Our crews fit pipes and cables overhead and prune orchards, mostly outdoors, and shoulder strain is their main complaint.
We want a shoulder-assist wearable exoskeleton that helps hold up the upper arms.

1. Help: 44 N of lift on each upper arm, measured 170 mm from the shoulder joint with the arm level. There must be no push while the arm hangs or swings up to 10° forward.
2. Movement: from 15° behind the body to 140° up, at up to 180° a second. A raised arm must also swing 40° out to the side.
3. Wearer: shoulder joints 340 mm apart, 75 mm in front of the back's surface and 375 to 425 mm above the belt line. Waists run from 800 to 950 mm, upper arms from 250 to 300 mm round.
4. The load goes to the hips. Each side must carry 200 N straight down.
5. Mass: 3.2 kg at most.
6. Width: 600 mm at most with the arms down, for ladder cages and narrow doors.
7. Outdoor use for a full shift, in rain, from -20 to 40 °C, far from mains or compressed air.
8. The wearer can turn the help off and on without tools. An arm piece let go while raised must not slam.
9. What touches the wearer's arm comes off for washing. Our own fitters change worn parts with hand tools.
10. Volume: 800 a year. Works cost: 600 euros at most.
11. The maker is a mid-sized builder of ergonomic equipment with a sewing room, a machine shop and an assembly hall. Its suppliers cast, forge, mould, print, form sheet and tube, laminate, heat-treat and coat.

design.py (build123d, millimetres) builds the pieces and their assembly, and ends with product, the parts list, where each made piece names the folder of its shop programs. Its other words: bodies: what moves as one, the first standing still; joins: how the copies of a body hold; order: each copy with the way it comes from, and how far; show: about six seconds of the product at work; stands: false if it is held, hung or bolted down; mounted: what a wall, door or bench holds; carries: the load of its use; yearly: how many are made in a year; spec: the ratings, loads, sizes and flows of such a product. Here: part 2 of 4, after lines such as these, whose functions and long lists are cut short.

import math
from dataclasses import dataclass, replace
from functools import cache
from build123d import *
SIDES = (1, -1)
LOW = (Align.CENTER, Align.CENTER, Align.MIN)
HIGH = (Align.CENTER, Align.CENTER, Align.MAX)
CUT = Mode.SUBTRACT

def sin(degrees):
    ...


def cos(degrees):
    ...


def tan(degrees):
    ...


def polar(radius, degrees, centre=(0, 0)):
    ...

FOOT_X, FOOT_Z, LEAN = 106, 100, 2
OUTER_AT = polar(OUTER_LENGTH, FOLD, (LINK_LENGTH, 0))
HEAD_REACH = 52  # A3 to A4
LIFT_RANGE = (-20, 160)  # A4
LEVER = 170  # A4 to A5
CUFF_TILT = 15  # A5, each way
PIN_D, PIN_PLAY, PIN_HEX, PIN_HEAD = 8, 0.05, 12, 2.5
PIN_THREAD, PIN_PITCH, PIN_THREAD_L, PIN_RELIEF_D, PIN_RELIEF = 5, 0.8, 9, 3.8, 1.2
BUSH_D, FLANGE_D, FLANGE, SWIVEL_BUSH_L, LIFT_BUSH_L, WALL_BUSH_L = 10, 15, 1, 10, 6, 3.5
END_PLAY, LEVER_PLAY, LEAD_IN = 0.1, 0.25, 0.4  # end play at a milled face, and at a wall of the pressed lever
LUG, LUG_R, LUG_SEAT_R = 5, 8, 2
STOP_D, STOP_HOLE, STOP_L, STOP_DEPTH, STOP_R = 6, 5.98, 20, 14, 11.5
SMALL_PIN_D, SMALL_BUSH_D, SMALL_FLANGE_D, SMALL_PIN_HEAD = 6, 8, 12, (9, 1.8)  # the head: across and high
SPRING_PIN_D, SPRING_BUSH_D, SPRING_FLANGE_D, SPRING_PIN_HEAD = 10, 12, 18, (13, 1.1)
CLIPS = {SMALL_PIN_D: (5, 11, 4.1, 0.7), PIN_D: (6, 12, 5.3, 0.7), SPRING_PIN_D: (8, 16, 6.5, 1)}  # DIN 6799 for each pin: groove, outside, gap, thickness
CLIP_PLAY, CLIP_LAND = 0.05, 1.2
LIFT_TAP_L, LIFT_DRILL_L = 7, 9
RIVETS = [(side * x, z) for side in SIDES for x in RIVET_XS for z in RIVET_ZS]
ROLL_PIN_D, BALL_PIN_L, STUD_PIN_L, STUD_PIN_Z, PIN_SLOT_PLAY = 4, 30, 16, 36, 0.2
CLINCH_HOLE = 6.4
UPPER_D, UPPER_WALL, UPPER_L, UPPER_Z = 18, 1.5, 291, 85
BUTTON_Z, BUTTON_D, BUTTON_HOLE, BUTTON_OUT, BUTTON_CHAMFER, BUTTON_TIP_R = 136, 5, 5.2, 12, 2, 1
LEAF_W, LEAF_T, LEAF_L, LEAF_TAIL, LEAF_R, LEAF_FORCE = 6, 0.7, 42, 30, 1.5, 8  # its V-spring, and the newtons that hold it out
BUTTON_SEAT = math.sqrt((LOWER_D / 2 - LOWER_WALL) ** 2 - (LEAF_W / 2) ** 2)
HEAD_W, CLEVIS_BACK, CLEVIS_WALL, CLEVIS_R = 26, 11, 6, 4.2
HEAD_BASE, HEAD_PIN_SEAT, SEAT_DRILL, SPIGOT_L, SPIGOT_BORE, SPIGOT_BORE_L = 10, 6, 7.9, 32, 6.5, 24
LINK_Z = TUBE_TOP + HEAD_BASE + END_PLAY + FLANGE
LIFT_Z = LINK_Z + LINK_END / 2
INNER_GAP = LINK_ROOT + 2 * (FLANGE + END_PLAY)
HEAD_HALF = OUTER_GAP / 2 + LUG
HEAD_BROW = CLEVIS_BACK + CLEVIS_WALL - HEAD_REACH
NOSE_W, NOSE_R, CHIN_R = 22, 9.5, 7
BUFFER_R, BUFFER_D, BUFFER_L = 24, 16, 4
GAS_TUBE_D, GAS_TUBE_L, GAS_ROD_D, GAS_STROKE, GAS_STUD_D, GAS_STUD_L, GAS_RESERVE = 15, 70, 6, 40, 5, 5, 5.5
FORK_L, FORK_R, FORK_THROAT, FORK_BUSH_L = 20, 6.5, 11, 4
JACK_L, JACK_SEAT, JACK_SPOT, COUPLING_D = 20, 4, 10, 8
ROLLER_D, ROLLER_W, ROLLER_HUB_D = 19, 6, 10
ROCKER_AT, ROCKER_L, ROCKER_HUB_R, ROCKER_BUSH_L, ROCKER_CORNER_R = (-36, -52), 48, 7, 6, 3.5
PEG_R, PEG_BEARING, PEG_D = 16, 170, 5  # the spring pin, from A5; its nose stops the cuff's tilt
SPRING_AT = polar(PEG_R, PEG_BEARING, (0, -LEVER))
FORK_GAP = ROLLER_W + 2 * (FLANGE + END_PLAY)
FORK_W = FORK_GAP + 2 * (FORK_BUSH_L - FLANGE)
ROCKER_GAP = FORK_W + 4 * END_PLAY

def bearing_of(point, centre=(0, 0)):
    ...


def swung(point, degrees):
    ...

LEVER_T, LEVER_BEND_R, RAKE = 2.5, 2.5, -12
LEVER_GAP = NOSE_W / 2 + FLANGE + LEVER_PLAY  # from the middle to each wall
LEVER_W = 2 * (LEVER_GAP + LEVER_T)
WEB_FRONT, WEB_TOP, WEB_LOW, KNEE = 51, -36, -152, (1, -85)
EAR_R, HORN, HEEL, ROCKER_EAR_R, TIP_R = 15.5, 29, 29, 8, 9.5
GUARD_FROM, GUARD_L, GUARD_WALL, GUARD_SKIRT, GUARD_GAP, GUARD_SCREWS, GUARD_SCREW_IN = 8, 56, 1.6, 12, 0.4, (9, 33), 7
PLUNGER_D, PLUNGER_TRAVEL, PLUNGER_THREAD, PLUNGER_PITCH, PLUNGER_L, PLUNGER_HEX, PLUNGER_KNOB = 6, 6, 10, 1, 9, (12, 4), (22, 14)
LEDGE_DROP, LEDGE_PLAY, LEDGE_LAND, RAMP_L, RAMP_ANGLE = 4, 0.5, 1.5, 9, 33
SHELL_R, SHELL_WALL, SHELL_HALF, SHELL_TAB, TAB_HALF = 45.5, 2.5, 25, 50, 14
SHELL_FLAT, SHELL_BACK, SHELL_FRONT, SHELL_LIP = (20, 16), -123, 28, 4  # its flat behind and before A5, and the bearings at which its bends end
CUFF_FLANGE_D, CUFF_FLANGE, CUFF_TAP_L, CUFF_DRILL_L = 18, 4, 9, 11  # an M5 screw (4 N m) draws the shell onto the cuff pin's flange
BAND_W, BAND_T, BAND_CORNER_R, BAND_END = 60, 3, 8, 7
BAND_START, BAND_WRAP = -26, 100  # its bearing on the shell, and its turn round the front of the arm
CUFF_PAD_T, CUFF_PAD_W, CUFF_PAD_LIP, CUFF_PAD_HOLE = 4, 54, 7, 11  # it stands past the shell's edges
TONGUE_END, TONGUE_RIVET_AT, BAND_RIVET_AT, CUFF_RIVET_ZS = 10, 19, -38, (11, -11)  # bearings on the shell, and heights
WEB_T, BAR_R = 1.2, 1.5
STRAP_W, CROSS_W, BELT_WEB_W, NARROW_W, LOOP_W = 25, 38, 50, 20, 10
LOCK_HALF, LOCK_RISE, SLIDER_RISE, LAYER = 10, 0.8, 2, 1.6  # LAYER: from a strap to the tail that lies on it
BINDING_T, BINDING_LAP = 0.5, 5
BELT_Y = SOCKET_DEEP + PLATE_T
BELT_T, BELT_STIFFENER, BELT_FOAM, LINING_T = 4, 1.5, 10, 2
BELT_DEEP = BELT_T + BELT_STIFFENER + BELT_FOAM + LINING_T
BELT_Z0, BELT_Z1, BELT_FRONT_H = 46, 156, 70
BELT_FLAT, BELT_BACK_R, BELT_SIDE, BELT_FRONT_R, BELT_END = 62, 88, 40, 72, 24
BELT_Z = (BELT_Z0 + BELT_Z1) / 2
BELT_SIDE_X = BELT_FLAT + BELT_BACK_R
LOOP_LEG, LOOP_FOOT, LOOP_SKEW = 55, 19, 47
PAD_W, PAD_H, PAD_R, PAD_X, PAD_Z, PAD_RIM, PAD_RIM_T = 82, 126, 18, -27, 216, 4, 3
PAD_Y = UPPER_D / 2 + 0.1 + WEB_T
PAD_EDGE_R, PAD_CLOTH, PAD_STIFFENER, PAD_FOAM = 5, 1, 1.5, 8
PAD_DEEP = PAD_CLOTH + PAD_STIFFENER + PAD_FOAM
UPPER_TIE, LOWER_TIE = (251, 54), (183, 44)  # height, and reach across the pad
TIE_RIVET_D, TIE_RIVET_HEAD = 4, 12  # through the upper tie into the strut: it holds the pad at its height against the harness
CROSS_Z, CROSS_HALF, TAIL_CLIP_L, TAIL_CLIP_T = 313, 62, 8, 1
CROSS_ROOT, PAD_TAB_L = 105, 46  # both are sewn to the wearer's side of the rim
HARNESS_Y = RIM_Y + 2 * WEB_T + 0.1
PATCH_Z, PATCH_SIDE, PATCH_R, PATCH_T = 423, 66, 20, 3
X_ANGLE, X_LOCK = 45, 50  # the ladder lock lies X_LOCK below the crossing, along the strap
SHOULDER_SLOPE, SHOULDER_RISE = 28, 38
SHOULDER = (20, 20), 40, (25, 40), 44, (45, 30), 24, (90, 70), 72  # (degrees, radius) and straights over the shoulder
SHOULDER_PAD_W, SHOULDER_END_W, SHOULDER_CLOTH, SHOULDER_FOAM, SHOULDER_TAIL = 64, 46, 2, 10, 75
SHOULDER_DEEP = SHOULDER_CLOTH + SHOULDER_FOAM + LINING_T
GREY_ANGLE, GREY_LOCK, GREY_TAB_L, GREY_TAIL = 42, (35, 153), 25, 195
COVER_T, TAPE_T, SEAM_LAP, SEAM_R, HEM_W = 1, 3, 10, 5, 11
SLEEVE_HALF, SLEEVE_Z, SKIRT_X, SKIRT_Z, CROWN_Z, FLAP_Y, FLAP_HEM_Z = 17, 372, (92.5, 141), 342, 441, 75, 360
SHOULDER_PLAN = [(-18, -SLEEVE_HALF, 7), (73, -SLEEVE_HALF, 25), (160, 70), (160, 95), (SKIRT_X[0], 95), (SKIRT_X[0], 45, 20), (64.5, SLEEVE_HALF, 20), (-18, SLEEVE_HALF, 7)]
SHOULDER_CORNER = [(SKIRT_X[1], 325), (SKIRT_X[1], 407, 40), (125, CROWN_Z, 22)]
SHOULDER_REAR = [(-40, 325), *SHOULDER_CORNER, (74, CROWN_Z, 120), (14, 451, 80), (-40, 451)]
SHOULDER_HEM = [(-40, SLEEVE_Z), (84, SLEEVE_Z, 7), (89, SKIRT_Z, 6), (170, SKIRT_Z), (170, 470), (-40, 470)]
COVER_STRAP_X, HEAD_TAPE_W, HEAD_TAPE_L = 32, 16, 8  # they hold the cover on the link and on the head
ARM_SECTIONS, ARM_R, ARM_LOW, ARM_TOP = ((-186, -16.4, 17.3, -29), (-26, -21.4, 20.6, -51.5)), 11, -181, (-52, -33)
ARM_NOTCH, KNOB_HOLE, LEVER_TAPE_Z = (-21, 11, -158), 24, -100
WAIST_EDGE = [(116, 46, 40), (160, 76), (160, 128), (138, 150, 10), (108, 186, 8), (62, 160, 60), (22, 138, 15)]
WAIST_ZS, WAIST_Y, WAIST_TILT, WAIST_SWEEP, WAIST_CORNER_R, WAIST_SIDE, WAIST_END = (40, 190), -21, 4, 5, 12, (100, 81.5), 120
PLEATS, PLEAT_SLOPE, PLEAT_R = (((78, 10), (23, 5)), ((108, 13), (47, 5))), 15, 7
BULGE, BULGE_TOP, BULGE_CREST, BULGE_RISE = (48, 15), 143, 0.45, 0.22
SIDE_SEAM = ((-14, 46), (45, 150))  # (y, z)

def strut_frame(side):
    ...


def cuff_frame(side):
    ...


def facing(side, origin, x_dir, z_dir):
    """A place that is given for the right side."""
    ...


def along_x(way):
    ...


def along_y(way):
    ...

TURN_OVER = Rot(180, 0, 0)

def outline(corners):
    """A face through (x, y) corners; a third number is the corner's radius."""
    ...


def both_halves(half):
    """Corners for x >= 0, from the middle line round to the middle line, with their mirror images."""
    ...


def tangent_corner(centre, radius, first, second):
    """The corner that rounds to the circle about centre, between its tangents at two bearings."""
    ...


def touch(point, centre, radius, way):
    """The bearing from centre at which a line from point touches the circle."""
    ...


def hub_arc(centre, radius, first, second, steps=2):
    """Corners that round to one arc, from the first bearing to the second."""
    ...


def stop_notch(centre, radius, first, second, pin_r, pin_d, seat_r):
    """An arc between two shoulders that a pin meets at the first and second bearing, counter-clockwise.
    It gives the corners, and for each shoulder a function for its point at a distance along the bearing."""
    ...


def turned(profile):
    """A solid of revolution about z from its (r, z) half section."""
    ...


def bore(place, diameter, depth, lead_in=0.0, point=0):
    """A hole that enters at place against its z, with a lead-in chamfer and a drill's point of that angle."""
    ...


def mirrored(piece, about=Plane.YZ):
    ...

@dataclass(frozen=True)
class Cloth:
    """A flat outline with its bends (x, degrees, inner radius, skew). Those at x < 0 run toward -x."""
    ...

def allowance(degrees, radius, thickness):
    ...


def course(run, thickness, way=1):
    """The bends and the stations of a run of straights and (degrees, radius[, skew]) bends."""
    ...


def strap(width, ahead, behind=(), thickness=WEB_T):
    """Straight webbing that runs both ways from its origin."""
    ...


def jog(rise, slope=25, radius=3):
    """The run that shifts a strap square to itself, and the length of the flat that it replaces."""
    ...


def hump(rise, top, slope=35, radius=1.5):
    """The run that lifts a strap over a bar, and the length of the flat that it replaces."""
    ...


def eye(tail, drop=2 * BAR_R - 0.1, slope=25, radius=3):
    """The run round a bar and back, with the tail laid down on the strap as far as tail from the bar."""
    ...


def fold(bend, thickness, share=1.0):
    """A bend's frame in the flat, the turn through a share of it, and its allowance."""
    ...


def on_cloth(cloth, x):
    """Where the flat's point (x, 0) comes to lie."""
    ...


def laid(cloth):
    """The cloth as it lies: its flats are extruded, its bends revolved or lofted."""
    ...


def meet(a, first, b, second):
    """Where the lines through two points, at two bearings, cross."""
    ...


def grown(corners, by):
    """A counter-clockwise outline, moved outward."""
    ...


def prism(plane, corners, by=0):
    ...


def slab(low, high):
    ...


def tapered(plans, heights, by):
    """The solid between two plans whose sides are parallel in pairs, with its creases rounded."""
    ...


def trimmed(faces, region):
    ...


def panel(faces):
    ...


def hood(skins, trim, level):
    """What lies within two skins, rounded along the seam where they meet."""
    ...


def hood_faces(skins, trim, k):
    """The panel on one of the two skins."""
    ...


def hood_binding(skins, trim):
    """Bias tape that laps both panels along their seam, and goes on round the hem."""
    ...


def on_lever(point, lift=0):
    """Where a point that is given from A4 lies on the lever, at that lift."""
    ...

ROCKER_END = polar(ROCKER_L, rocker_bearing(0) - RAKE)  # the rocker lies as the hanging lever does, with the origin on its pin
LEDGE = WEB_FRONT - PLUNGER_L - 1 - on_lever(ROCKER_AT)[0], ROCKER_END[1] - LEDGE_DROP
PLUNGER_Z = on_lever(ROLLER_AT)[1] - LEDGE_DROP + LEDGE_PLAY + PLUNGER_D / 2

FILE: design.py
def rocker_side():
    """(y, z) outline: the hub, the boss for the roller, the ledge and its ramp."""
    top, land = bearing_of(ROCKER_END) + 90, (LEDGE[0], LEDGE[1] - LEDGE_LAND)
    heel = polar(RAMP_L / cos(RAMP_ANGLE), -90 - RAMP_ANGLE, land)
    return [*hub_arc((0, 0), ROCKER_HUB_R, top, 360 + touch(heel, (0, 0), ROCKER_HUB_R, -1)), (*heel, 1.5), (*land, 1), LEDGE,
            (ROCKER_END[0] + ROCKER_HUB_R, LEDGE[1], ROCKER_CORNER_R), *hub_arc(ROCKER_END, ROCKER_HUB_R, 0, top)]


def rocker_window():
    """(x, y) outline of the room for cam, roller and fork."""
    return both_halves([(ROCKER_GAP / 2, y, ROCKER_CORNER_R) for y in (ROCKER_HUB_R, ROCKER_END[0] + ROLLER_D / 2 + 1)])


def make_rocker():
    with BuildPart() as part:
        with BuildSketch(Plane.YZ):
            add(outline(rocker_side()))
        extrude(amount=NOSE_W / 2, both=True)
        with BuildSketch():
            add(outline(rocker_window()))
        extrude(amount=ROCKER_L, both=True, mode=CUT)
        for at, diameter in (((0, 0), SMALL_BUSH_D), (ROCKER_END, STOP_HOLE)):
            add([bore(Pos(way * NOSE_W / 2, *at) * along_x(way), diameter, NOSE_W / 2, 0.3) for way in SIDES], mode=CUT)
    return part.part


def fork_side():
    return both_halves([(FORK_R, -FORK_L), (FORK_R, FORK_R, FORK_R)])


def make_spring_fork():
    """The origin is on the roller's pin. The gas spring is screwed into its foot by hand."""
    with BuildPart() as part:
        with BuildSketch(Plane.YZ):
            add(outline(fork_side()))
            Circle(SMALL_BUSH_D / 2, mode=CUT)
        extrude(amount=FORK_W / 2, both=True)
        with Locations((0, 0, -FORK_THROAT)):
            Box(FORK_GAP, FORK_L, FORK_L, align=LOW, mode=CUT)
        add(bore(Pos(0, 0, -FORK_THROAT), GAS_STUD_D, FORK_L), mode=CUT)
    return part.part


# ---- Arm lever and its guard; the origin is on A4, and the web runs along z

TIP_AT, ANCHOR_AT, ROCKER_PIN_AT = (on_lever(at) for at in ((0, -LEVER), SPRING_AT, ROCKER_AT))
LEVER_BACK = touch(KNEE, ANCHOR_AT, TIP_R, 1)  # the bearing that the walls' back edges face
LEVER_HOLES = [((0, 0), PIN_THREAD + 0.1)]
LEVER_BORES = [(ROCKER_PIN_AT, SMALL_PIN_D), (ANCHOR_AT, SPRING_BUSH_D), (TIP_AT, BUSH_D)]


def lever_wall():
    """(y, z) outline of a wall, from the upper end of the web round the back to its lower end. The buffers meet the horn and the heel."""
    first, second = (180 - RAKE - lift for lift in reversed(LIFT_RANGE))
    arc, horn, heel = stop_notch((0, 0), EAR_R, first, second, BUFFER_R, BUFFER_D, 3)
    throat, under, front = on_lever((-HEEL - 2, -HEAD_HALF - 4), LIFT_RANGE[0]), 270 + bearing_of(TIP_AT, ANCHOR_AT), TIP_AT[0] + TIP_R
    ear = hub_arc(ROCKER_PIN_AT, ROCKER_EAR_R, touch(throat, ROCKER_PIN_AT, ROCKER_EAR_R, 1), 360 + touch(KNEE, ROCKER_PIN_AT, ROCKER_EAR_R, -1))
    return [(front, WEB_TOP), (*horn(HORN), 1.5), *arc, (*heel(HEEL), 1.5), (*throat, 5), *ear, (*KNEE, 15),
            tangent_corner(ANCHOR_AT, TIP_R, LEVER_BACK, under), tangent_corner(TIP_AT, TIP_R, under, 360), (front, WEB_LOW)]


def guard_frame():
    """Just off the back edges of the walls: y runs down them, z points away from the lever."""
    return Plane((0, *polar(GUARD_FROM, LEVER_BACK + 90, KNEE)), x_dir=(-1, 0, 0), z_dir=(0, *polar(1, LEVER_BACK))).offset(GUARD_GAP).location


def guard_screws():
    """Where the guard's screws enter the lever's walls, z pointing out of them."""
    points = [(guard_frame() * Pos(0, y, -GUARD_SCREW_IN)).position for y in GUARD_SCREWS]
    return [Pos(way * LEVER_W / 2, p.Y, p.Z) * along_x(way) for p in points for way in SIDES]


PLUNGER_AT = Pos(0, WEB_FRONT, PLUNGER_Z) * along_y(1)


def lever_trough(grow):
    """All that lies between the walls and behind the web, grown by so much."""
    with BuildPart() as part:
        with BuildSketch(Plane.XY.offset(HORN)):
            add(outline(both_halves([(LEVER_GAP + grow, -WEB_FRONT), (LEVER_GAP + grow, WEB_FRONT - LEVER_T + grow, LEVER_BEND_R + grow)])))
        extrude(amount=-LEVER - 2 * HORN)
    return part.part


def make_arm_lever():
    with BuildPart() as part:
        add(lever_trough(LEVER_T))
        add(lever_trough(0), mode=CUT)
        with BuildSketch(Plane.YZ):
            add(outline([(WEB_FRONT + 1, WEB_TOP), *lever_wall(), (WEB_FRONT + 1, WEB_LOW)]))
            for at, diameter in (*LEVER_HOLES, *LEVER_BORES):
                with Locations(at):
                    Circle(diameter / 2, mode=CUT)
        extrude(amount=LEVER_W, both=True, mode=Mode.INTERSECT)
        add([bore(PLUNGER_AT, PLUNGER_THREAD + 0.1, LEVER_T), *(bore(place, 3, LEVER_T) for place in guard_screws())], mode=CUT)
    return part.part


GUARD_HALF = LEVER_W / 2 + 0.05  # from the middle of the guard to the inside of its skirt


def guard_plan(grow):
    return outline(both_halves([(GUARD_HALF + grow, y) for y in (-2, GUARD_L + 2)]))


def guard_length():
    """All that lies between the guard's two ends, which lean 4 degrees."""
    with BuildPart() as part:
        with BuildSketch(Plane.YZ):
            add(outline([(y + way * (z + GUARD_SKIRT) * tan(4), z) for y, way, z in ((0, 1, 3), (0, 1, -15), (GUARD_L, -1, -15), (GUARD_L, -1, 3))]))
        extrude(amount=HEAD_W, both=True)
    return part.part


def guard_hollow():
    with BuildPart() as part:
        with BuildSketch():
            add(guard_plan(0))
        extrude(amount=-GUARD_SKIRT - 1, taper=-0.6)
    return part.part


def guard_moulding():
    with BuildPart() as part:
        with BuildSketch(Plane.XY.offset(GUARD_WALL)):
            add(guard_plan(GUARD_WALL))
        extrude(amount=-GUARD_SKIRT - GUARD_WALL, taper=-0.6)
        fillet([e for e in part.edges().group_by(Axis.Z)[-1] if abs(e.center().X) > 1], 2)
        add(guard_hollow(), mode=CUT)
        add(guard_length(), mode=Mode.INTERSECT)
    return part.part


def make_lever_guard():
    with BuildPart() as part:
        add(guard_moulding())
        add([bore(guard_frame().inverse() * place * Pos(0, 0, 3), 3.4, 4) for place in guard_screws()], mode=CUT)
    return part.part


# ---- Pins; z = 0 is under the head. The inner pin is set with thread lock, the others have lock nuts (2 N m), screws or clips

INNER_GRIP = LUG + INNER_GAP + HEAD_PIN_SEAT
OUTER_GRIP = 2 * HEAD_HALF
BUFFER_GRIP = NOSE_W + 2 * BUFFER_L + END_PLAY
LEVER_GRIP = LEVER_W + LEVER_PLAY
CUFF_GRIP = LEVER_W + 2 * (FLANGE + LEVER_PLAY)
PEG_L = FLANGE + LEVER_PLAY + CUFF_FLANGE + SHELL_WALL - 0.2


def pivot_profile(grip):
    r, end = (PIN_D - PIN_PLAY) / 2, -grip - PIN_THREAD_L
    return [(0, 0), (r, 0), (r, LEAD_IN - grip), (r - LEAD_IN, -grip), (PIN_RELIEF_D / 2, -grip), (PIN_RELIEF_D / 2, -grip - PIN_RELIEF), (PIN_THREAD / 2, -grip - PIN_RELIEF),
            (PIN_THREAD / 2, end + 0.7), (PIN_THREAD / 2 - 0.7, end), (0, end)]


def hex_pin(profile):
    with BuildPart() as part:
        with BuildSketch():
            RegularPolygon(PIN_HEX / 2, 6, major_radius=False)
        extrude(amount=PIN_HEAD)
        add(turned(profile))
    return part.part


def make_inner_pin():
    return hex_pin(pivot_profile(INNER_GRIP))


def make_outer_pin():
    return hex_pin(pivot_profile(OUTER_GRIP))


def tapped_end(place, tapped, drilled):
    return [bore(place, PIN_THREAD, tapped), bore(place, PIN_THREAD - PIN_PITCH, drilled, point=140)]


def make_lift_pin():
    """Two screws (4 N m) draw the lever's ears onto its ends: it sets their gap, and turns with them. z = 0 is its middle."""
    with BuildPart() as part:
        Cylinder((PIN_D - PIN_PLAY) / 2, 2 * LEVER_GAP)
        chamfer(part.edges().filter_by(GeomType.CIRCLE), 0.3)
        for end in (Pos(0, 0, LEVER_GAP), Pos(0, 0, -LEVER_GAP) * TURN_OVER):
            add(tapped_end(end, LIFT_TAP_L, LIFT_DRILL_L), mode=CUT)
    return part.part


def clip_pin_profile(d, grip, head):
    """From the top of its head to its end, with the groove for an E-clip."""
    (across, high), r, g, groove = head, (d - PIN_PLAY) / 2, CLIPS[d][0] / 2, -grip - CLIPS[d][3] - CLIP_PLAY
    return [(0, high), (across / 2, high), (across / 2, 0), (r, 0), (r, -grip), (g, -grip), (g, groove), (r, groove),
            (r, groove - CLIP_LAND + 0.4), (r - 0.4, groove - CLIP_LAND), (0, groove - CLIP_LAND)]


def make_rocker_pin():
    with BuildPart() as part:
        add(turned(clip_pin_profile(SMALL_PIN_D, LEVER_GRIP, SMALL_PIN_HEAD)))
    return part.part


def make_buffer_pin():
    with BuildPart() as part:
        add(turned(clip_pin_profile(SMALL_PIN_D, BUFFER_GRIP, SMALL_PIN_HEAD)))
    return part.part


JACK_AT = Pos(0, -JACK_SEAT, -LEVER_W / 2) * along_y(-1)


def make_spring_pin():
    """It swings with the gas spring, whose screw is tapped through its middle."""
    with BuildPart() as part:
        add(turned(clip_pin_profile(SPRING_PIN_D, LEVER_GRIP, SPRING_PIN_HEAD)))
        Cylinder(PEG_D / 2, PEG_L, align=LOW)
        add([bore(JACK_AT, GAS_STUD_D, SPRING_PIN_D), bore(JACK_AT * Pos(0, 0, JACK_SEAT), JACK_SPOT, JACK_SEAT)], mode=CUT)
    return part.part


def make_cuff_pin():
    """With its clip drawn the cuff comes off for washing, and the gas spring stays pinned."""
    with BuildPart() as part:
        add(turned(clip_pin_profile(PIN_D, CUFF_GRIP, (CUFF_FLANGE_D, CUFF_FLANGE))))
        add(tapped_end(Pos(0, 0, CUFF_FLANGE), CUFF_TAP_L, CUFF_DRILL_L), mode=CUT)
    return part.part


# ---- Cuff; the origin is level with A5, and as far inboard as the centre of the shell's back bend

# The band leaves the shell's lip, lies flat against the wearer's side, and turns round the front of the arm under the tongue
BACK_CENTRE = (0, -SHELL_FLAT[0])
BAND_LEAD = SHELL_LIP + 1
BAND_CORNER = polar(SHELL_R - BAND_CORNER_R, SHELL_BACK, polar(BAND_LEAD, SHELL_BACK - 90, BACK_CENTRE))
BAND_FLANK = BAND_CORNER_R + BAND_T - BAND_CORNER[0]
TONGUE_R = (SHELL_R + BAND_FLANK) / 2
FRONT_CENTRE = (SHELL_R - TONGUE_R, SHELL_FLAT[1])
BAND_SIDE = FRONT_CENTRE[1] - BAND_CORNER[1]


def shell_layer(depth, thickness, lip):
    """The bends and the two ends of a layer whose inner face lies depth inside the shell's outer one. x runs back from A5, and y down."""
    back, far = course((SHELL_FLAT[0], (SHELL_BACK, SHELL_R - depth), lip), thickness)
    front, near = course((SHELL_FLAT[1], (-SHELL_FRONT, TONGUE_R - depth), lip), thickness, -1)
    return back + front, -near[-1], far[-1]


def cuff_shell():
    bends, a, b = shell_layer(SHELL_WALL, SHELL_WALL, SHELL_LIP)
    tab = both_halves([(TAB_HALF, -SHELL_TAB, 8), (TAB_HALF + 0.5, -SHELL_HALF, 1)])
    r = SHELL_LIP - 0.5
    return Cloth((*tab[:2], (b, -SHELL_HALF, r), (b, SHELL_HALF, r), (a, SHELL_HALF, r), (a, -SHELL_HALF, r), *tab[2:]), SHELL_WALL, bends, ((0, 0, PIN_THREAD + 0.2),))


def peg_slot():
    """In the shell's flat: the spring pin's nose meets its ends."""
    reach, inner, outer = PEG_R * sin(CUFF_TILT) + PEG_D / 2, PEG_R * cos(CUFF_TILT) - PEG_D / 2 - 0.4, PEG_R + PEG_D / 2 + 0.4
    return [(*swung(corner, PEG_BEARING - 180), 2) for corner in ((inner, -reach), (outer, -reach), (outer, reach), (inner, reach))]


def cuff_rivets(side, out=0):
    """So far off the shell's outer face, pointing away from it: two for the tongue, then two for the band."""
    return [facing(side, (*polar(radius + out, bearing, centre), z), (0, 0, 1), (*polar(1, bearing), 0))
            for centre, radius, bearing in ((FRONT_CENTRE, TONGUE_R, TONGUE_RIVET_AT), (BACK_CENTRE, SHELL_R, BAND_RIVET_AT)) for z in CUFF_RIVET_ZS]


def shell_place(side, depth):
    """In the cuff's frame, for a layer whose inner face lies depth inside the shell's outer one."""
    return facing(side, (SHELL_R - depth, 0, 0), (0, -1, 0), (1, 0, 0))


@cache
def make_cuff_shell_right():
    with BuildPart() as part:
        add(laid(cuff_shell()))
        with BuildSketch():
            add(outline(peg_slot()))
        extrude(amount=SHELL_WALL, mode=CUT)
        add([bore(shell_place(1, SHELL_WALL).inverse() * place, 3.1, SHELL_WALL + 2) for place in cuff_rivets(1, 1)], mode=CUT)
    return part.part


def make_cuff_shell_left():
    return mirrored(make_cuff_shell_right(), Plane.XZ)


def round_arm(side, bearing, radius, centre=(0, 0)):
    """The frame of a band that starts at that bearing and runs round the back of the arm, z outward."""
    return cuff_frame(side) * facing(side, (*polar(radius, bearing, centre), 0), (sin(bearing), -cos(bearing), 0), (cos(bearing), sin(bearing), 0))


def band(width, thickness, run, corner, inset=0):
    """A strip whose origin lies in the middle of its first straight."""
    bends, stations = course(run, thickness)
    a, b, half = inset - run[0] / 2, stations[-1] - run[0] / 2 - inset, width / 2 - inset
    return Cloth(tuple((x, y, corner - inset) for x, y in ((a, -half), (b, -half), (b, half), (a, half))), thickness, tuple((x - run[0] / 2, *rest) for x, *rest in bends))


def cuff_band(depth=BAND_T, thickness=BAND_T, inset=0):
    """Its outside is loop-faced."""
    out = BAND_T - depth
    run = BAND_END, (SHELL_BACK - BAND_START, SHELL_R + out), BAND_LEAD, (-180 - SHELL_BACK, BAND_CORNER_R + out), BAND_SIDE, (-BAND_WRAP, TONGUE_R - depth), BAND_END
    return band(BAND_W, thickness, run, BAND_END - 1, inset)


def riveted(cloth, bend, degrees):
    """With holes for the shell's rivets, so far into one of its bends."""
    x, _, radius, _ = cloth.bends[bend]
    return replace(cloth, holes=tuple((x + allowance(degrees, radius, cloth.thickness), z, 3.1) for z in CUFF_RIVET_ZS))


def riveted_band():
    return riveted(cuff_band(), 0, BAND_START - BAND_RIVET_AT)


def cuff_tongue():
    """Its free end is hook-faced and laps the band by 140; its root is riveted to the front of the shell, under washers"""
    return riveted(strap(CROSS_W, (BAND_SIDE, (TONGUE_END - 180, TONGUE_R), 3)), 0, 180 - TONGUE_RIVET_AT)


def cuff_layer(depth, thickness):
    """The layer whose inner face lies depth inside the shell."""
    bends, a, b = shell_layer(SHELL_WALL + depth, thickness, CUFF_PAD_LIP)
    return Cloth(tuple((x, way * CUFF_PAD_W / 2, 4) for x, way in ((a, -1), (b, -1), (b, 1), (a, 1))), thickness, bends)


def cuff_pad():
    return replace(cuff_layer(CUFF_PAD_T, CUFF_PAD_T), holes=((0, 0, CUFF_PAD_HOLE),))


def cuff_lining():
    return cuff_layer(CUFF_PAD_T + PAD_CLOTH, PAD_CLOTH)


def make_cuff_lining():
    return laid(cuff_lining())


def make_cuff_band():
    return laid(riveted_band())


def make_cuff_tongue():
    return laid(cuff_tongue())


def make_cuff_pad():
    return laid(cuff_pad())


# ---- Belt; its origin is in the middle of the back, and z points away from the wearer

def belt_layer(depth, thickness, inset=0, holes=0):
    """The layer whose inner face lies depth inside the belt's outer face."""
    run = BELT_FLAT, (-90, BELT_BACK_R - depth), BELT_SIDE, (-90, BELT_FRONT_R - depth), BELT_END - inset
    bends, stations = course(run, thickness)
    tall, low = (BELT_Z1 - BELT_Z0) / 2 - inset, BELT_FRONT_H / 2 - inset
    edge = [(stations[1], tall), (stations[2], low + 5), (stations[3], low), (stations[5], low, 18 - inset)]
    corners = both_halves([(x, -y, *r) for x, y, *r in edge] + edge[::-1])
    return Cloth(tuple(corners), thickness, bends + course(run, thickness, -1)[0], tuple((x, z - BELT_Z, holes) for x, z in RIVETS) if holes else ())


def belt():
    return belt_layer(BELT_T, BELT_T, holes=4.1)


def belt_stiffener():
    return belt_layer(BELT_T + BELT_STIFFENER, BELT_STIFFENER, BINDING_LAP + 1, holes=4.1)


def belt_foam():
    return belt_layer(BELT_T + BELT_STIFFENER + BELT_FOAM, BELT_FOAM, 1)


def belt_lining():
    return belt_layer(BELT_DEEP, LINING_T)


def buckle_bar(width):
    """From the middle of a side-release buckle to each of its bars."""
    return width // 2 + 6


def belt_webbing():
    """From the side of the belt through the buckle and back: the two tails set girths of 710 to 1,070"""
    front = BELT_FLAT + BELT_BACK_R - BELT_FRONT_R - buckle_bar(BELT_WEB_W)
    return strap(BELT_WEB_W, (10, (-90, BELT_FRONT_R), front, *eye(front), (90, BELT_FRONT_R + WEB_T + 0.1), 20))


def hanging_loop():
    return strap(LOOP_W, (LOOP_LEG, (180, WEB_T, LOOP_SKEW), LOOP_FOOT, (180, WEB_T, -LOOP_SKEW), LOOP_LEG))


def make_belt():
    return laid(belt())


def make_belt_stiffener():
    return laid(belt_stiffener())


def make_belt_foam():
    return laid(belt_foam())


def make_belt_lining():
    return laid(belt_lining())


def make_belt_webbing():
    return laid(belt_webbing())


def make_hanging_loop():
    return laid(hanging_loop())


# ---- Back pads; z = 0 is the face of the rim, and z points away from the wearer

def rounded(width, height, radius, thickness):
    return Cloth(tuple((a * width / 2, b * height / 2, radius) for a, b in ((-1, -1), (1, -1), (1, 1), (-1, 1))), thickness)


def pad_rim():
    return rounded(PAD_W, PAD_H, PAD_R, PAD_RIM_T)


def pad_filling(thickness, inset):
    return rounded(PAD_W - 2 * inset, PAD_H - 2 * inset, PAD_R - inset, thickness)


def pad_foam():
    return pad_filling(PAD_FOAM, PAD_RIM + PAD_CLOTH + 1)


def pad_stiffener():
    return pad_filling(PAD_STIFFENER, PAD_RIM + PAD_EDGE_R)


def pad_cushion(less=0):
    inset = PAD_RIM + less
    with BuildPart() as part:
        with BuildSketch():
            RectangleRounded(PAD_W - 2 * inset, PAD_H - 2 * inset, PAD_R - inset)
        extrude(amount=PAD_DEEP - less)
        fillet(part.edges().group_by(Axis.Z)[-1], PAD_EDGE_R - less)
    return part.part


def make_pad_cover():
    with BuildPart() as part:
        add(pad_cushion())
        add(pad_cushion(PAD_CLOTH), mode=CUT)
    return part.part


def make_pad_rim():
    return laid(pad_rim())


def make_pad_foam():
    return laid(pad_foam())


def make_pad_stiffener():
    return laid(pad_stiffener())


def strut_tie(reach):
    """A closed loop for the strut: both its ends are box-stitched to the pad, through cover and stiffener."""
    radius, knee = PAD_Y - WEB_T, 2
    drop = radius - knee - WEB_T - 0.1
    return strap(NARROW_W, (reach, (270, radius), drop, (-90, knee), reach - radius - knee - WEB_T))


def upper_tie():
    cloth = strut_tie(UPPER_TIE[1])
    return replace(cloth, holes=((UPPER_TIE[1] + allowance(180, PAD_Y - WEB_T, WEB_T), 0, TIE_RIVET_D + 0.1),))


def lower_tie():
    return strut_tie(LOWER_TIE[1])


def cross_strap():
    """From under the pad through the buckle, with its tail on the pad's back."""
    bar, (climb, span) = buckle_bar(CROSS_W), jog(2 * BAR_R - PAD_DEEP - PAD_RIM_T - TAIL_CLIP_T, 30)
    return strap(CROSS_W, (CROSS_ROOT - bar, (180, BAR_R), 3, *climb, CROSS_HALF - bar - 3 - span))


def make_upper_tie():
    return laid(upper_tie())


def make_lower_tie():
    return laid(lower_tie())


def make_cross_strap():
    return laid(cross_strap())


# ---- Harness

X_SKEW = 90 - X_ANGLE - SHOULDER_SLOPE
SLIDER_AT = 30  # up the second straight over the shoulder
CHEST_Y = HARNESS_Y + sum(  # the outer face of the shoulder pads on the chest
    step[1] * (cos(turn) - cos(turn + step[0])) if isinstance(step, tuple) else step * sin(turn)
    for step, turn in ((s, sum(b[0] for b in SHOULDER[:k] if isinstance(b, tuple))) for k, s in enumerate(SHOULDER)))


def patch(depth=PATCH_T, thickness=PATCH_T, inset=0):
    return rounded(PATCH_SIDE - 2 * inset, PATCH_SIDE - 2 * inset, PATCH_R - inset, thickness)


def x_frame(side):
    """At the crossing, x up the strap that goes over that side's shoulder."""
    return facing(side, (0, HARNESS_Y, PATCH_Z), (cos(X_ANGLE), 0, sin(X_ANGLE)), (0, -1, 0))


def shoulder_strap(on_top):
    """From the ladder lock over the patch and up the pad. Its origin lies 30 below the crossing."""
    first, lower, second, upper, third, crest = (s / cos(X_SKEW) if not isinstance(s, tuple) else (-s[0], s[1], X_SKEW) for s in SHOULDER[:6])
    over, span = hump(WEB_T, STRAP_W + 1, 20)
    rise = SHOULDER_RISE / cos(X_SKEW)
    start = (30 - span / 2, *over, rise - span / 2) if on_top else (30 + rise,)
    lift, width = hump(SLIDER_RISE, 5)
    tail = ((180, BAR_R), SHOULDER_TAIL) if on_top else eye(SHOULDER_TAIL, 2 * BAR_R - WEB_T - 0.1, 20)
    return strap(STRAP_W, (*start, first, lower, second, SLIDER_AT - width / 2, *lift, upper - SLIDER_AT - width / 2, third, crest - 5),
                 (X_LOCK - LOCK_HALF - 30, *tail))


def slider_place(cloth):
    """Under the last hump of a strap."""
    k = max(k for k, bend in enumerate(cloth.bends) if bend[0] > 0 and bend[1:3] == (-35, 1.5)) - 1
    return on_cloth(cloth, cloth.bends[k + 1][0] - 2.5) * Pos(0, 0, -SLIDER_RISE)


def shoulder_pad_frame(side, depth):
    """At the rounded end of the pad, x up the back."""
    strap_frame = Pos(SHOULDER_RISE / cos(X_SKEW), 0) * Rot(0, 0, side * X_SKEW)
    degrees, radius = SHOULDER[0]
    return x_frame(side) * strap_frame * fold((1, -degrees, radius, 0), WEB_T)[1] * Pos(6, side * -4, -depth)


def shoulder_layer(depth, thickness, inset=0):
    """The layer whose inner face lies depth under the webbing."""
    run = [(-s[0], s[1] - depth) if isinstance(s, tuple) else s for s in SHOULDER[1:]]
    bends, at = course([run[0] - 6, *run[1:]], thickness)
    wide, narrow = SHOULDER_PAD_W / 2 - inset, SHOULDER_END_W / 2 - inset
    rows = [(inset, 0, wide, 22 - inset), (at[1], -11, wide, 0), (at[4], -38, wide, 0), (at[5], -44, wide, 0), (at[6], -55, narrow + 2, 0), (at[7] - inset, -78, narrow, 18 - inset)]
    return Cloth(tuple([(x, y - half, r) for x, y, half, r in rows] + [(x, y + half, r) for x, y, half, r in reversed(rows)]), thickness, bends)


def shoulder_cloth():
    return shoulder_layer(SHOULDER_CLOTH, SHOULDER_CLOTH)


def shoulder_foam():
    return shoulder_layer(SHOULDER_CLOTH + SHOULDER_FOAM, SHOULDER_FOAM, 1)


def shoulder_lining():
    return shoulder_layer(SHOULDER_DEEP, LINING_T)


def pad_tab():
    """Round the ladder lock's bar; both its ends lap the pad's rim by 35, and are box-stitched to it."""
    return strap(STRAP_W, (PAD_TAB_L, *eye(PAD_TAB_L)))


def grey_frame(side):
    """In the middle of the ladder lock above the belt, x up the strap."""
    return facing(side, (GREY_LOCK[0], BELT_Y, GREY_LOCK[1]), (cos(GREY_ANGLE), 0, sin(GREY_ANGLE)), (0, -1, 0))

def grey_tab():
    return strap(STRAP_W, (GREY_TAB_L, *eye(GREY_TAB_L)))


def grey_strap():
    """From the ladder lock round the ribs to the front end of the shoulder pad. Its origin lies 2 past the lock's bar.
    Its tail lies on it, and the slider keeps it there."""
    turns, (first, second, third) = ((36, 12), (29, 40), (25, 40), (90, 22)), (17, 50, 42)
    (lift, width), (dip, _) = hump(SLIDER_RISE, 5), hump(-SLIDER_RISE, 5)
    beside = (third - width) / 2

    def run(flank):
        bend = [(-degrees, radius, -GREY_ANGLE) for degrees, radius in turns]
        return first, bend[0], second, bend[1], beside, *lift, beside, bend[2], flank, bend[3], 44

    over = [(degrees, radius + LAYER, GREY_ANGLE) for degrees, radius in turns]
    creep = math.radians(turns[0][0] + turns[1][0]) * LAYER * tan(GREY_ANGLE) * sin(GREY_ANGLE)  # the outer layer climbs further in each bend
    tail = *eye(first + 2, 2 * BAR_R + WEB_T - LAYER, 50, WEB_T), over[0], second, over[1], beside - creep, *dip, beside + creep, over[2]
    trial = strap(STRAP_W, run(30))
    short = CHEST_Y - BELT_Y + on_cloth(trial, trial.corners[1][0]).position.Z
    return strap(STRAP_W, run(30 + short / cos(GREY_ANGLE)), (2, *tail, GREY_TAIL - course(tail[1:], WEB_T)[1][-1]))


def chest_strap():
    return strap(NARROW_W, (98 - buckle_bar(NARROW_W), *eye(70)))


def make_crossing_patch():
    return laid(patch())


def make_shoulder_strap_right():
    return laid(shoulder_strap(True))


def make_shoulder_strap_left():
    return mirrored(laid(shoulder_strap(False)), Plane.XZ)


def make_shoulder_cloth_right():
    return laid(shoulder_cloth())


def make_shoulder_cloth_left():
    return mirrored(make_shoulder_cloth_right(), Plane.XZ)


def make_shoulder_foam_right():
    return laid(shoulder_foam())


def make_shoulder_foam_left():
    return mirrored(make_shoulder_foam_right(), Plane.XZ)


def make_shoulder_lining_right():
    return laid(shoulder_lining())


def make_shoulder_lining_left():
    return mirrored(make_shoulder_lining_right(), Plane.XZ)


def make_pad_tab():
    return laid(pad_tab())


def make_grey_tab():
    return laid(grey_tab())


def make_grey_strap_right():
    return laid(grey_strap())


def make_grey_strap_left():
    return mirrored(make_grey_strap_right(), Plane.XZ)


def make_chest_strap():
    return laid(chest_strap())



SHOULDER_SKINS = (Plane.XY, SHOULDER_PLAN), (Plane.XZ, SHOULDER_REAR)


def shoulder_trim(by):
    return prism(Plane.XZ, SHOULDER_HEM, by) & prism(Plane.YZ, slab(-FLAP_Y, FLAP_Y), by)


def shoulder_cover():
    """The walls round the links. It is open below, and lifts off for washing once its strap is undone."""
    return hood_faces(SHOULDER_SKINS, shoulder_trim, 0)


def crown_panel():
    """The top and the outer side."""
    return hood_faces(SHOULDER_SKINS, shoulder_trim, 1)


def arm_front(z, level=0):
    """The inside of the arm cover, over the tape on the lever's web."""
    return (WEB_FRONT + TAPE_T - z * sin(RAKE)) / cos(RAKE) + level


FLAP_FRONT = [(OUTER_AT[1] + HEAD_REACH + arm_front(z, 2 * COVER_T), LIFT_Z + z) for z in (-70, -22)]
FLAP_SKINS = ((Plane.XZ, grown([(SKIRT_X[0], 325), *SHOULDER_CORNER, (SKIRT_X[0], CROWN_Z, 10)], -COVER_T)),
              (Plane.YZ, [(40, FLAP_FRONT[0][1]), FLAP_FRONT[0], (*FLAP_FRONT[1], 25), (128, 460), (40, 460)]))


def flap_trim(by):
    """Its hem rises at the front, over the plunger's knob."""
    back = FLAP_Y - SEAM_LAP
    return prism(Plane.YZ, [(back, SKIRT_Z), (118, SKIRT_Z, 20), (138, FLAP_HEM_Z, 8), (170, FLAP_HEM_Z), (170, 470), (back, 470)], by)


def shoulder_flap():
    """It is sewn under the shoulder cover along the top alone"""
    return hood_faces(FLAP_SKINS, flap_trim, 0)


def flap_front():
    """Its hem is fast to the arm cover, so it folds up as the lever rises"""
    return hood_faces(FLAP_SKINS, flap_trim, 1)


def flap_binding():
    return hood_binding(FLAP_SKINS, flap_trim) - prism(Plane.YZ, slab(0, FLAP_Y + 2))


def arm_last(level):
    plans = [[(x, y, ARM_R) for x, y in ((inner, back), (outer, back), (outer, arm_front(z)), (inner, arm_front(z)))] for z, inner, outer, back in ARM_SECTIONS]
    return tapered(plans, [section[0] for section in ARM_SECTIONS], level)


def arm_cover(way):
    """The outer panel (1) laps the inner one (-1): it is sewn down the back, and opens by hook and loop down the front."""
    (back, front, top), reach = ARM_NOTCH, 60
    with BuildPart() as region:
        add(prism(Plane.YZ, [(-reach, ARM_LOW), (reach, ARM_LOW), (reach, ARM_TOP[1]), (35, ARM_TOP[1]), (-35, ARM_TOP[0]), (-reach, ARM_TOP[0])]))
        split(bisect_by=Plane((-way * SEAM_LAP / 2, 0, 0), z_dir=(way, 0, 0)))
        add(bore(Rot(RAKE, 0, 0) * PLUNGER_AT * Pos(0, 0, PLUNGER_L), KNOB_HOLE, 2 * PLUNGER_L), mode=CUT)
        if way < 0:  # the notch for the cuff's pin is open at the bottom, so the cover comes off without the cuff
            add(prism(Plane.YZ, [(back, ARM_LOW - 1), (front, ARM_LOW - 1), (front, top, 8), (back, top, 8)]) & prism(Plane.XZ, slab(-reach, -SEAM_LAP)), mode=CUT)
    return trimmed(arm_last(COVER_T * (way > 0)).faces(), region.part)


def wing_y(x, z):
    return WAIST_Y + z * tan(WAIST_TILT) - x * tan(WAIST_SWEEP)


def waist_plan(z, bulge):
    """The right half, from the middle round to the belt's side; without the bulge it runs straight on to the middle."""
    def between(low, high, top):
        return low + (high - low) * (z - WAIST_ZS[0]) / (top - WAIST_ZS[0])
    half, side = between(*BULGE, BULGE_TOP), (BELT_SIDE_X + TAPE_T - COVER_T, WAIST_SIDE[0])
    plan = [(BULGE_CREST * half, wing_y(half, z) - BULGE_RISE * half, 18), (half, wing_y(half, z), PLEAT_R)] if bulge else [(0, WAIST_END + 5), (0, wing_y(0, z))]
    for low, high in PLEATS:
        x, width = (between(a, b, WAIST_ZS[1]) for a, b in zip(low, high))
        plan += [(x + way * width, wing_y(x + way * width, z) - (0 if way else width * tan(PLEAT_SLOPE)), PLEAT_R) for way in (-1, 0, 1)]
    return plan + [(*meet((0, wing_y(0, z)), -WAIST_SWEEP, side, WAIST_SIDE[1]), WAIST_CORNER_R), (*side, 30), (side[0], WAIST_END + 5)]


@cache
def waist_last(level, bulge=False):
    heights = (WAIST_ZS[0], BULGE_TOP) if bulge else WAIST_ZS
    return tapered([both_halves(waist_plan(z, True)) if bulge else waist_plan(z, False) for z in heights], heights, level)


def waist_trim(by=0):
    return prism(Plane.XZ, both_halves(WAIST_EDGE), by) & prism(Plane.YZ, slab(-WAIST_END, WAIST_END))


def arch(by):
    """The bulge between the two seams that run down from the dip."""
    return prism(Plane.XZ, both_halves([(BULGE[0], WAIST_ZS[0] + 1), (BULGE[1], BULGE_TOP - 1)]), by)


def behind_side_seam(by):
    (y0, z0), (y1, z1) = SIDE_SEAM
    seam = [meet((y0, z0), bearing_of((y1, z1), (y0, z0)), (0, z), 0) for z in WAIST_ZS]
    return prism(Plane.YZ, [(-WAIST_END, WAIST_ZS[0]), *seam, (-WAIST_END, WAIST_ZS[1])], by)


def waist_cover():
    """The middle panel, which laps both wings."""
    return trimmed(waist_last(COVER_T, True).faces(), waist_trim() & arch(3 + SEAM_LAP) & behind_side_seam(0))


def waist_wing():
    return trimmed(waist_last(0).faces(), (waist_trim() & behind_side_seam(SEAM_LAP)) - arch(3))


def waist_side():
    return trimmed(waist_last(COVER_T).faces(), waist_trim() - behind_side_seam(0) - prism(Plane.XZ, slab(-FOOT_X, FOOT_X)))


def waist_hem():
    """Tape along the lower edge of the wings and the middle panel."""
    with BuildPart() as part:
        add(waist_last(2 * COVER_T + BINDING_T, True) & waist_trim() & behind_side_seam(-1))
        split(bisect_by=Plane.XY.offset(WAIST_EDGE[0][1] + HEM_W), keep=Keep.BOTTOM)
        add([waist_last(COVER_T, True), waist_last(2 * COVER_T, True) & arch(3 + SEAM_LAP)], mode=CUT)
    return part.part


@cache
def make_shoulder_cover_right():
    return panel(shoulder_cover())


@cache
def make_crown_panel_right():
    return panel(crown_panel())


@cache
def make_shoulder_flap_right():
    return panel(shoulder_flap())


@cache
def make_flap_front_right():
    return panel(flap_front())


@cache
def make_arm_cover_outer_right():
    return panel(arm_cover(1))


@cache
def make_arm_cover_inner_right():
    return panel(arm_cover(-1))


@cache
def make_waist_wing_right():
    return panel(waist_wing())


@cache
def make_waist_side_right():
    return panel(waist_side())


def make_waist_cover():
    return panel(waist_cover())


def make_shoulder_cover_left():
    return mirrored(make_shoulder_cover_right())


def make_crown_panel_left():
    return mirrored(make_crown_panel_right())


def make_shoulder_flap_left():
    return mirrored(make_shoulder_flap_right())


def make_flap_front_left():
    return mirrored(make_flap_front_right())


def make_arm_cover_outer_left():
    return mirrored(make_arm_cover_outer_right())


def make_arm_cover_inner_left():
    return mirrored(make_arm_cover_inner_right())


def make_waist_wing_left():
    return mirrored(make_waist_wing_right())


def make_waist_side_left():
    return mirrored(make_waist_side_right())


# ---- Bought parts

def button_screw(d, length):
    """ISO 7380."""
    head_d, head = {3: (5.7, 1.65), 4: (7.6, 2.2), 5: (9.5, 2.75)}[d]
    with BuildPart() as part:
        add(turned([(0, -length), (0.38 * d, -length), (d / 2, 0.12 * d - length), (d / 2, 0), (head_d / 2, 0), (head_d / 2, 0.15 * head),
                    (0.45 * head_d, 0.4 * head), (0.22 * head_d, head), (0, head)]))
        with BuildSketch(Plane.XY.offset(head)):
            RegularPolygon({3: 2, 4: 2.5, 5: 3}[d] / 2, 6, major_radius=False)
        extrude(amount=-0.6 * head, mode=CUT)
    return part.part


def cap_screw(length):
    """ISO 4762, M5."""
    with BuildPart() as part:
        add(turned([(0, -length), (1.9, -length), (2.5, 0.6 - length), (2.5, 0), (4.25, 0), (4.25, 4.5), (3.85, 5), (0, 5)]))
        with BuildSketch(Plane.XY.offset(5)):
            RegularPolygon(2, 6, major_radius=False)
        extrude(amount=-2.75, mode=CUT)
    return part.part


def coupling_nut():
    """Round, and tapped right through; it runs down from z = 0."""
    bore_r, r, end = GAS_STUD_D / 2, COUPLING_D / 2, -2 * GAS_STUD_L
    return turned([(bore_r, 0), (r - 0.3, 0), (r, -0.3), (r, end + 0.3), (r - 0.3, end), (bore_r, end)])


def roll_pin(length):
    """ISO 8750, as it sits in its hole; it runs from z = 0 to -length."""
    r = ROLL_PIN_D / 2
    return turned([(r - 0.7, 0), (r - 0.2, 0), (r, -0.8), (r, 0.8 - length), (r - 0.2, -length), (r - 0.7, -length)])


def washer(inside, outside, thickness):
    return turned([(inside / 2, 0), (outside / 2, 0), (outside / 2, thickness), (inside / 2, thickness)])


def dowel(d, length):
    c = d / 10
    return turned([(0, 0), (d / 2 - c, 0), (d / 2, c), (d / 2, length - c), (d / 2 - c, length), (0, length)])


def rivet(d, grip):
    return turned([(0, 0.6 * d), (0.5 * d, 0.45 * d), (0.875 * d, 0), (d / 2, 0), (d / 2, -grip), (0.875 * d, -grip), (0.5 * d, -grip - 0.45 * d), (0, -grip - 0.6 * d)])


def blind_rivet():
    """As set through the tie into the upper strut; z = 0 is the tube's face."""
    r, rim, cloth, inside = TIE_RIVET_D / 2, TIE_RIVET_HEAD / 2, PAD_Y - UPPER_D / 2, -UPPER_WALL - 0.6
    return turned([(1.1, cloth + 1.5), (r, cloth + 1.4), (rim, cloth + 0.5), (rim, cloth), (r, cloth),
                   (r, inside + 0.3), (r + 0.7, inside), (r + 0.7, inside - 1.5), (r, inside - 3), (1.1, inside - 3)])


def lock_nut():
    """ISO 7040, M5."""
    with BuildPart() as part:
        with BuildSketch():
            RegularPolygon(4, 6, major_radius=False)
        extrude(amount=4.7)
        add(turned([(0, 4.7), (3.76, 4.7), (3.2, 6.2), (0, 6.2)]))
        Cylinder(PIN_THREAD / 2, 20, mode=CUT)
    return part.part


def make_plunger_nut():
    """ISO 4035, M10 x 1."""
    with BuildPart() as part:
        with BuildSketch():
            RegularPolygon(8, 6, major_radius=False, rotation=30)
        extrude(amount=5)
        add(turned([(PLUNGER_THREAD / 2, 0), (8, 0), (9.6, 1.3), (9.6, 3.7), (8, 5), (PLUNGER_THREAD / 2, 5)]), mode=Mode.INTERSECT)
    return part.part


def make_plunger_body():
    """z = 0 is the face that bears on the web."""
    flats, high = PLUNGER_HEX
    with BuildPart() as part:
        with BuildSketch():
            RegularPolygon(flats / 2, 6, major_radius=False)
        extrude(amount=high)
        with Locations((0, 0, -PLUNGER_L)):
            Cylinder(PLUNGER_THREAD / 2, PLUNGER_L + high + PLUNGER_TRAVEL + 3, align=LOW)
        Cylinder(PLUNGER_D / 2 + 0.03, 50, mode=CUT)
    return part.part


def make_plunger_pin():
    """Drawn back and turned to its rest; the knob is a cap over the body's guide."""
    r, guide, knob, low = PLUNGER_D / 2, PLUNGER_THREAD / 2 + 0.2, PLUNGER_KNOB[0] / 2, PLUNGER_HEX[1] + PLUNGER_TRAVEL
    top, floor = low + PLUNGER_KNOB[1], low + PLUNGER_TRAVEL + 3.5
    return turned([(0, -PLUNGER_L), (r - 0.5, -PLUNGER_L), (r, 0.5 - PLUNGER_L), (r, floor), (guide, floor), (guide, low), (guide + 2, low),
                   (guide + 2, low + 5, 3), (knob, top - 6, 1.5), (knob, top, 3), (0, top)])


def make_height_button():
    """On the end of its leaf; z = 0 bears inside the lower strut."""
    nose, r = BUTTON_OUT - BUTTON_SEAT, BUTTON_D / 2
    with BuildPart() as part:
        Box(LEAF_W, LEAF_W, LEAF_T, align=HIGH)
        add(turned([(0, 0), (r, 0), (r, nose - BUTTON_CHAMFER), (r - BUTTON_CHAMFER, nose, BUTTON_TIP_R), (0, nose)]))
    return part.part


def make_button_spring():
    """In the strut's frame: a V that hangs from the button, and presses on the opposite wall with its tail."""
    top, foot, inner = BUTTON_Z - LEAF_W / 2, (0, BUTTON_Z - LEAF_L), BUTTON_SEAT - LEAF_T / 2
    with BuildPart() as part:
        with BuildSketch(Plane.YZ):
            with BuildLine() as line:
                Polyline((-inner, top), (-inner, top - 2), (-LEAF_R, foot[1]))
                CenterArc(foot, LEAF_R, 180, 180)
                Polyline((LEAF_R, foot[1]), (inner, foot[1] + LEAF_TAIL - 2), (inner, foot[1] + LEAF_TAIL))
                offset(amount=LEAF_T / 2)
            make_face()
            split(bisect_by=Plane.XZ.offset(-top))
        extrude(amount=LEAF_W / 2, both=True)
    return part.part


def make_clinch_nut():
    return turned([(2.5, -0.9), (CLINCH_HOLE / 2, -0.9), (CLINCH_HOLE / 2, 0), (4.35, 0), (4.35, 2), (2.5, 2)])


def e_clip(pin):
    groove, outside, gap, thickness = CLIPS[pin]
    with BuildPart() as part:
        with BuildSketch():
            Circle(outside / 2)
            Circle(groove / 2, mode=CUT)
            Rectangle(outside, gap, align=(Align.MIN, Align.CENTER), mode=CUT)
        extrude(amount=thickness)
    return part.part


def bush(length, inside=PIN_D, outside=BUSH_D, flange=FLANGE_D):
    """z = 0 is under the flange."""
    return turned([(inside / 2, FLANGE), (flange / 2, FLANGE), (flange / 2, 0), (outside / 2, 0), (outside / 2, FLANGE + 0.4 - length),
                   (outside / 2 - 0.3, FLANGE - length), (inside / 2, FLANGE - length)])


GAS_PISTON, GAS_GUIDE = 8, 16


def make_gas_tube():
    """z = 0 is the shoulder under its stud."""
    r, end, rod = GAS_TUBE_D / 2, -GAS_TUBE_L, GAS_ROD_D / 2 + 0.02
    dome = end + GAS_GUIDE + GAS_PISTON + GAS_STROKE
    return turned([(0, GAS_STUD_L), (GAS_STUD_D / 2, GAS_STUD_L), (GAS_STUD_D / 2, 0), (r, 0, 2), (r, end, 2), (rod, end), (rod, end + GAS_GUIDE),
                   (r - 1, end + GAS_GUIDE), (r - 1, dome), (0, dome)])


def make_gas_rod():
    """z = 0 is the shoulder over its stud."""
    piston, r = GAS_STROKE + GAS_GUIDE, GAS_TUBE_D / 2 - 1.03
    return turned([(0, -GAS_STUD_L), (GAS_STUD_D / 2, -GAS_STUD_L), (GAS_STUD_D / 2, 0), (GAS_ROD_D / 2, 0), (GAS_ROD_D / 2, piston), (r, piston),
                   (r, piston + GAS_PISTON), (0, piston + GAS_PISTON)])


def frame_with_bars(width, x0, x1, bars, rise=0):
    """Two rails joined by round bars along y, at z = 0."""
    with BuildPart() as part:
        with Locations(*[((x0 + x1) / 2, way * (width / 2 + 2), rise) for way in SIDES]):
            Box(x1 - x0, 3, 6)
        fillet(part.edges().filter_by(Axis.Y), 2)
        with Locations(*[(x, 0, 0) for x in bars]):
            Cylinder(BAR_R, width + 2, rotation=(90, 0, 0))
    return part.part


def make_ladder_lock():
    with BuildPart() as part:
        add(frame_with_bars(STRAP_W, -LOCK_HALF - 3, LOCK_HALF + 3, (-LOCK_HALF, LOCK_HALF), LOCK_RISE))
        with Locations((0, 0, LOCK_RISE)):
            Box(5, STRAP_W + 2, 5)
    return part.part


def slider(layers):
    """A tri-glide; z = 0 is the underside of its strap."""
    over = (layers - 1) * LAYER
    width = STRAP_W + 2 * over
    with BuildPart() as part:
        with Locations(*[(0, way * (width / 2 + 2), 0) for way in SIDES]):
            Box(23, 3, 4.5 + over, align=LOW)
        fillet(part.edges().filter_by(Axis.Y).group_by(Axis.Z)[-1], 1.2)
        Box(4, width + 2, SLIDER_RISE, align=LOW)
        with Locations(*[(way * 9.5, 0, WEB_T + over) for way in SIDES]):
            Box(4, width + 2, 2, align=LOW)
    return part.part


def buckle_socket(width):
    bar = buckle_bar(width)
    with BuildPart() as part:
        with Locations((1, 0, 0)):
            Box(2 * bar - 14, width + 7, 9)
        fillet(part.edges().filter_by(Axis.X), 3)
        with Locations((-1, 0, 0)):
            Box(2 * bar - 14, width + 1, 5.2, mode=CUT)
        with Locations(*[(bar / 5, way * (width / 2 + 5), 0) for way in SIDES]):
            Cylinder(bar / 4 + 2, 10, mode=CUT)
        add(frame_with_bars(width, bar - 9, bar + 3, (bar,)))
    return part.part


def buckle_plug(width):
    bar = buckle_bar(width)
    with BuildPart() as part:
        add(frame_with_bars(width, -bar - 3, 8 - bar, (-bar,)))
        with Locations((8 - bar, 0, 0)):
            Box(3.5, width + 7, 8, align=(Align.MAX, Align.CENTER, Align.CENTER))
        with BuildSketch():
            with Locations((8 - bar, 0)):
                Rectangle(1.1 * bar - 8, width / 5, align=(Align.MIN, Align.CENTER))
            for way in SIDES:
                add(outline([(x, way * y) for x, y in ((8 - bar, width / 2 - 2), (0.45 * bar, width / 2 - 2), (0.45 * bar, width / 2), (0.2 * bar, width / 2 + 3),
                                                       (0, width / 2 + 3), (0, width / 2 + 0.3), (8 - bar, width / 2 + 0.3))]))
        extrude(amount=2.4, both=True)
    return part.part


def make_tail_clip():
    """It is pinched onto the end of a strap, which runs off along x; z = 0 is the strap's underside."""
    with BuildPart() as part:
        with Locations((-TAIL_CLIP_T, 0, -TAIL_CLIP_T)):
            Box(TAIL_CLIP_L + TAIL_CLIP_T, CROSS_W + 2 * TAIL_CLIP_T, WEB_T + 2 * TAIL_CLIP_T, align=(Align.MIN, Align.CENTER, Align.MIN))
        fillet(part.edges().filter_by(Axis.Y).group_by(Axis.X)[0], TAIL_CLIP_T)
        Box(TAIL_CLIP_L, CROSS_W, WEB_T, align=(Align.MIN, Align.CENTER, Align.MIN), mode=CUT)
    return part.part


def make_tape():
    """Hook and loop, closed: the hook side sticks to the frame, the loop side is sewn into the cover."""
    with BuildPart() as part:
        Box(16, 20, TAPE_T, align=LOW)
    return part.part


def make_cover_strap():
    """A band of loop tape that is sewn round the inside of the shoulder cover, into both its seams, and closes under the link."""
    def above(z, half):
        return prism(Plane.XZ, [(COVER_STRAP_X - half, z), (COVER_STRAP_X + half, z), (COVER_STRAP_X + half, 2 * z), (COVER_STRAP_X - half, 2 * z)])
    with BuildPart() as part:
        add(hood(SHOULDER_SKINS, shoulder_trim, COVER_T) & above(LINK_Z - TAPE_T - COVER_T, NARROW_W / 2))
        add(hood(SHOULDER_SKINS, shoulder_trim, -COVER_T) & above(LINK_Z - TAPE_T, NARROW_W), mode=CUT)
        add([make_shoulder_cover_right(), make_crown_panel_right()], mode=CUT)
    return part.part


def make_head_tape():
    """A tab that hangs from the flap's top, and closes on the head; the origin is on A4."""
    foot, top = HEAD_BROW - 4, CROWN_Z - COVER_T - LIFT_Z
    hem = FLAP_Y - SEAM_LAP - OUTER_AT[1] - HEAD_REACH
    with BuildPart() as part:
        with BuildSketch(Plane.YZ):
            add(outline([(foot - HEAD_TAPE_L, HEAD_HALF), (foot, HEAD_HALF), (hem + 1, top - COVER_T), (hem + SEAM_LAP, top - COVER_T), (hem + SEAM_LAP, top), (hem, top),
                         (foot - 1, HEAD_HALF + COVER_T), (foot - HEAD_TAPE_L, HEAD_HALF + COVER_T)]))
        extrude(amount=HEAD_TAPE_W / 2, both=True)
    return part.part


# ---- The product

def handed(side):
    return "right" if side > 0 else "left"


def belt_frame(depth):
    return Plane((0, BELT_Y + depth, BELT_Z), (1, 0, 0), (0, -1, 0)).location


def pad_frame(side, lift=0):
    return strut_frame(side) * Pos(side * PAD_X, PAD_Y + PAD_DEEP - lift, PAD_Z) * along_y(-1)


def tie_frame(side, z, reach):
    return strut_frame(side) * facing(side, (-reach, PAD_Y, z), (1, 0, 0), (0, -1, 0))


def bar_level(place):
    """From a strap's frame to the axis of the bar that it turns round."""
    return place * Pos(0, 0, WEB_T + BAR_R)
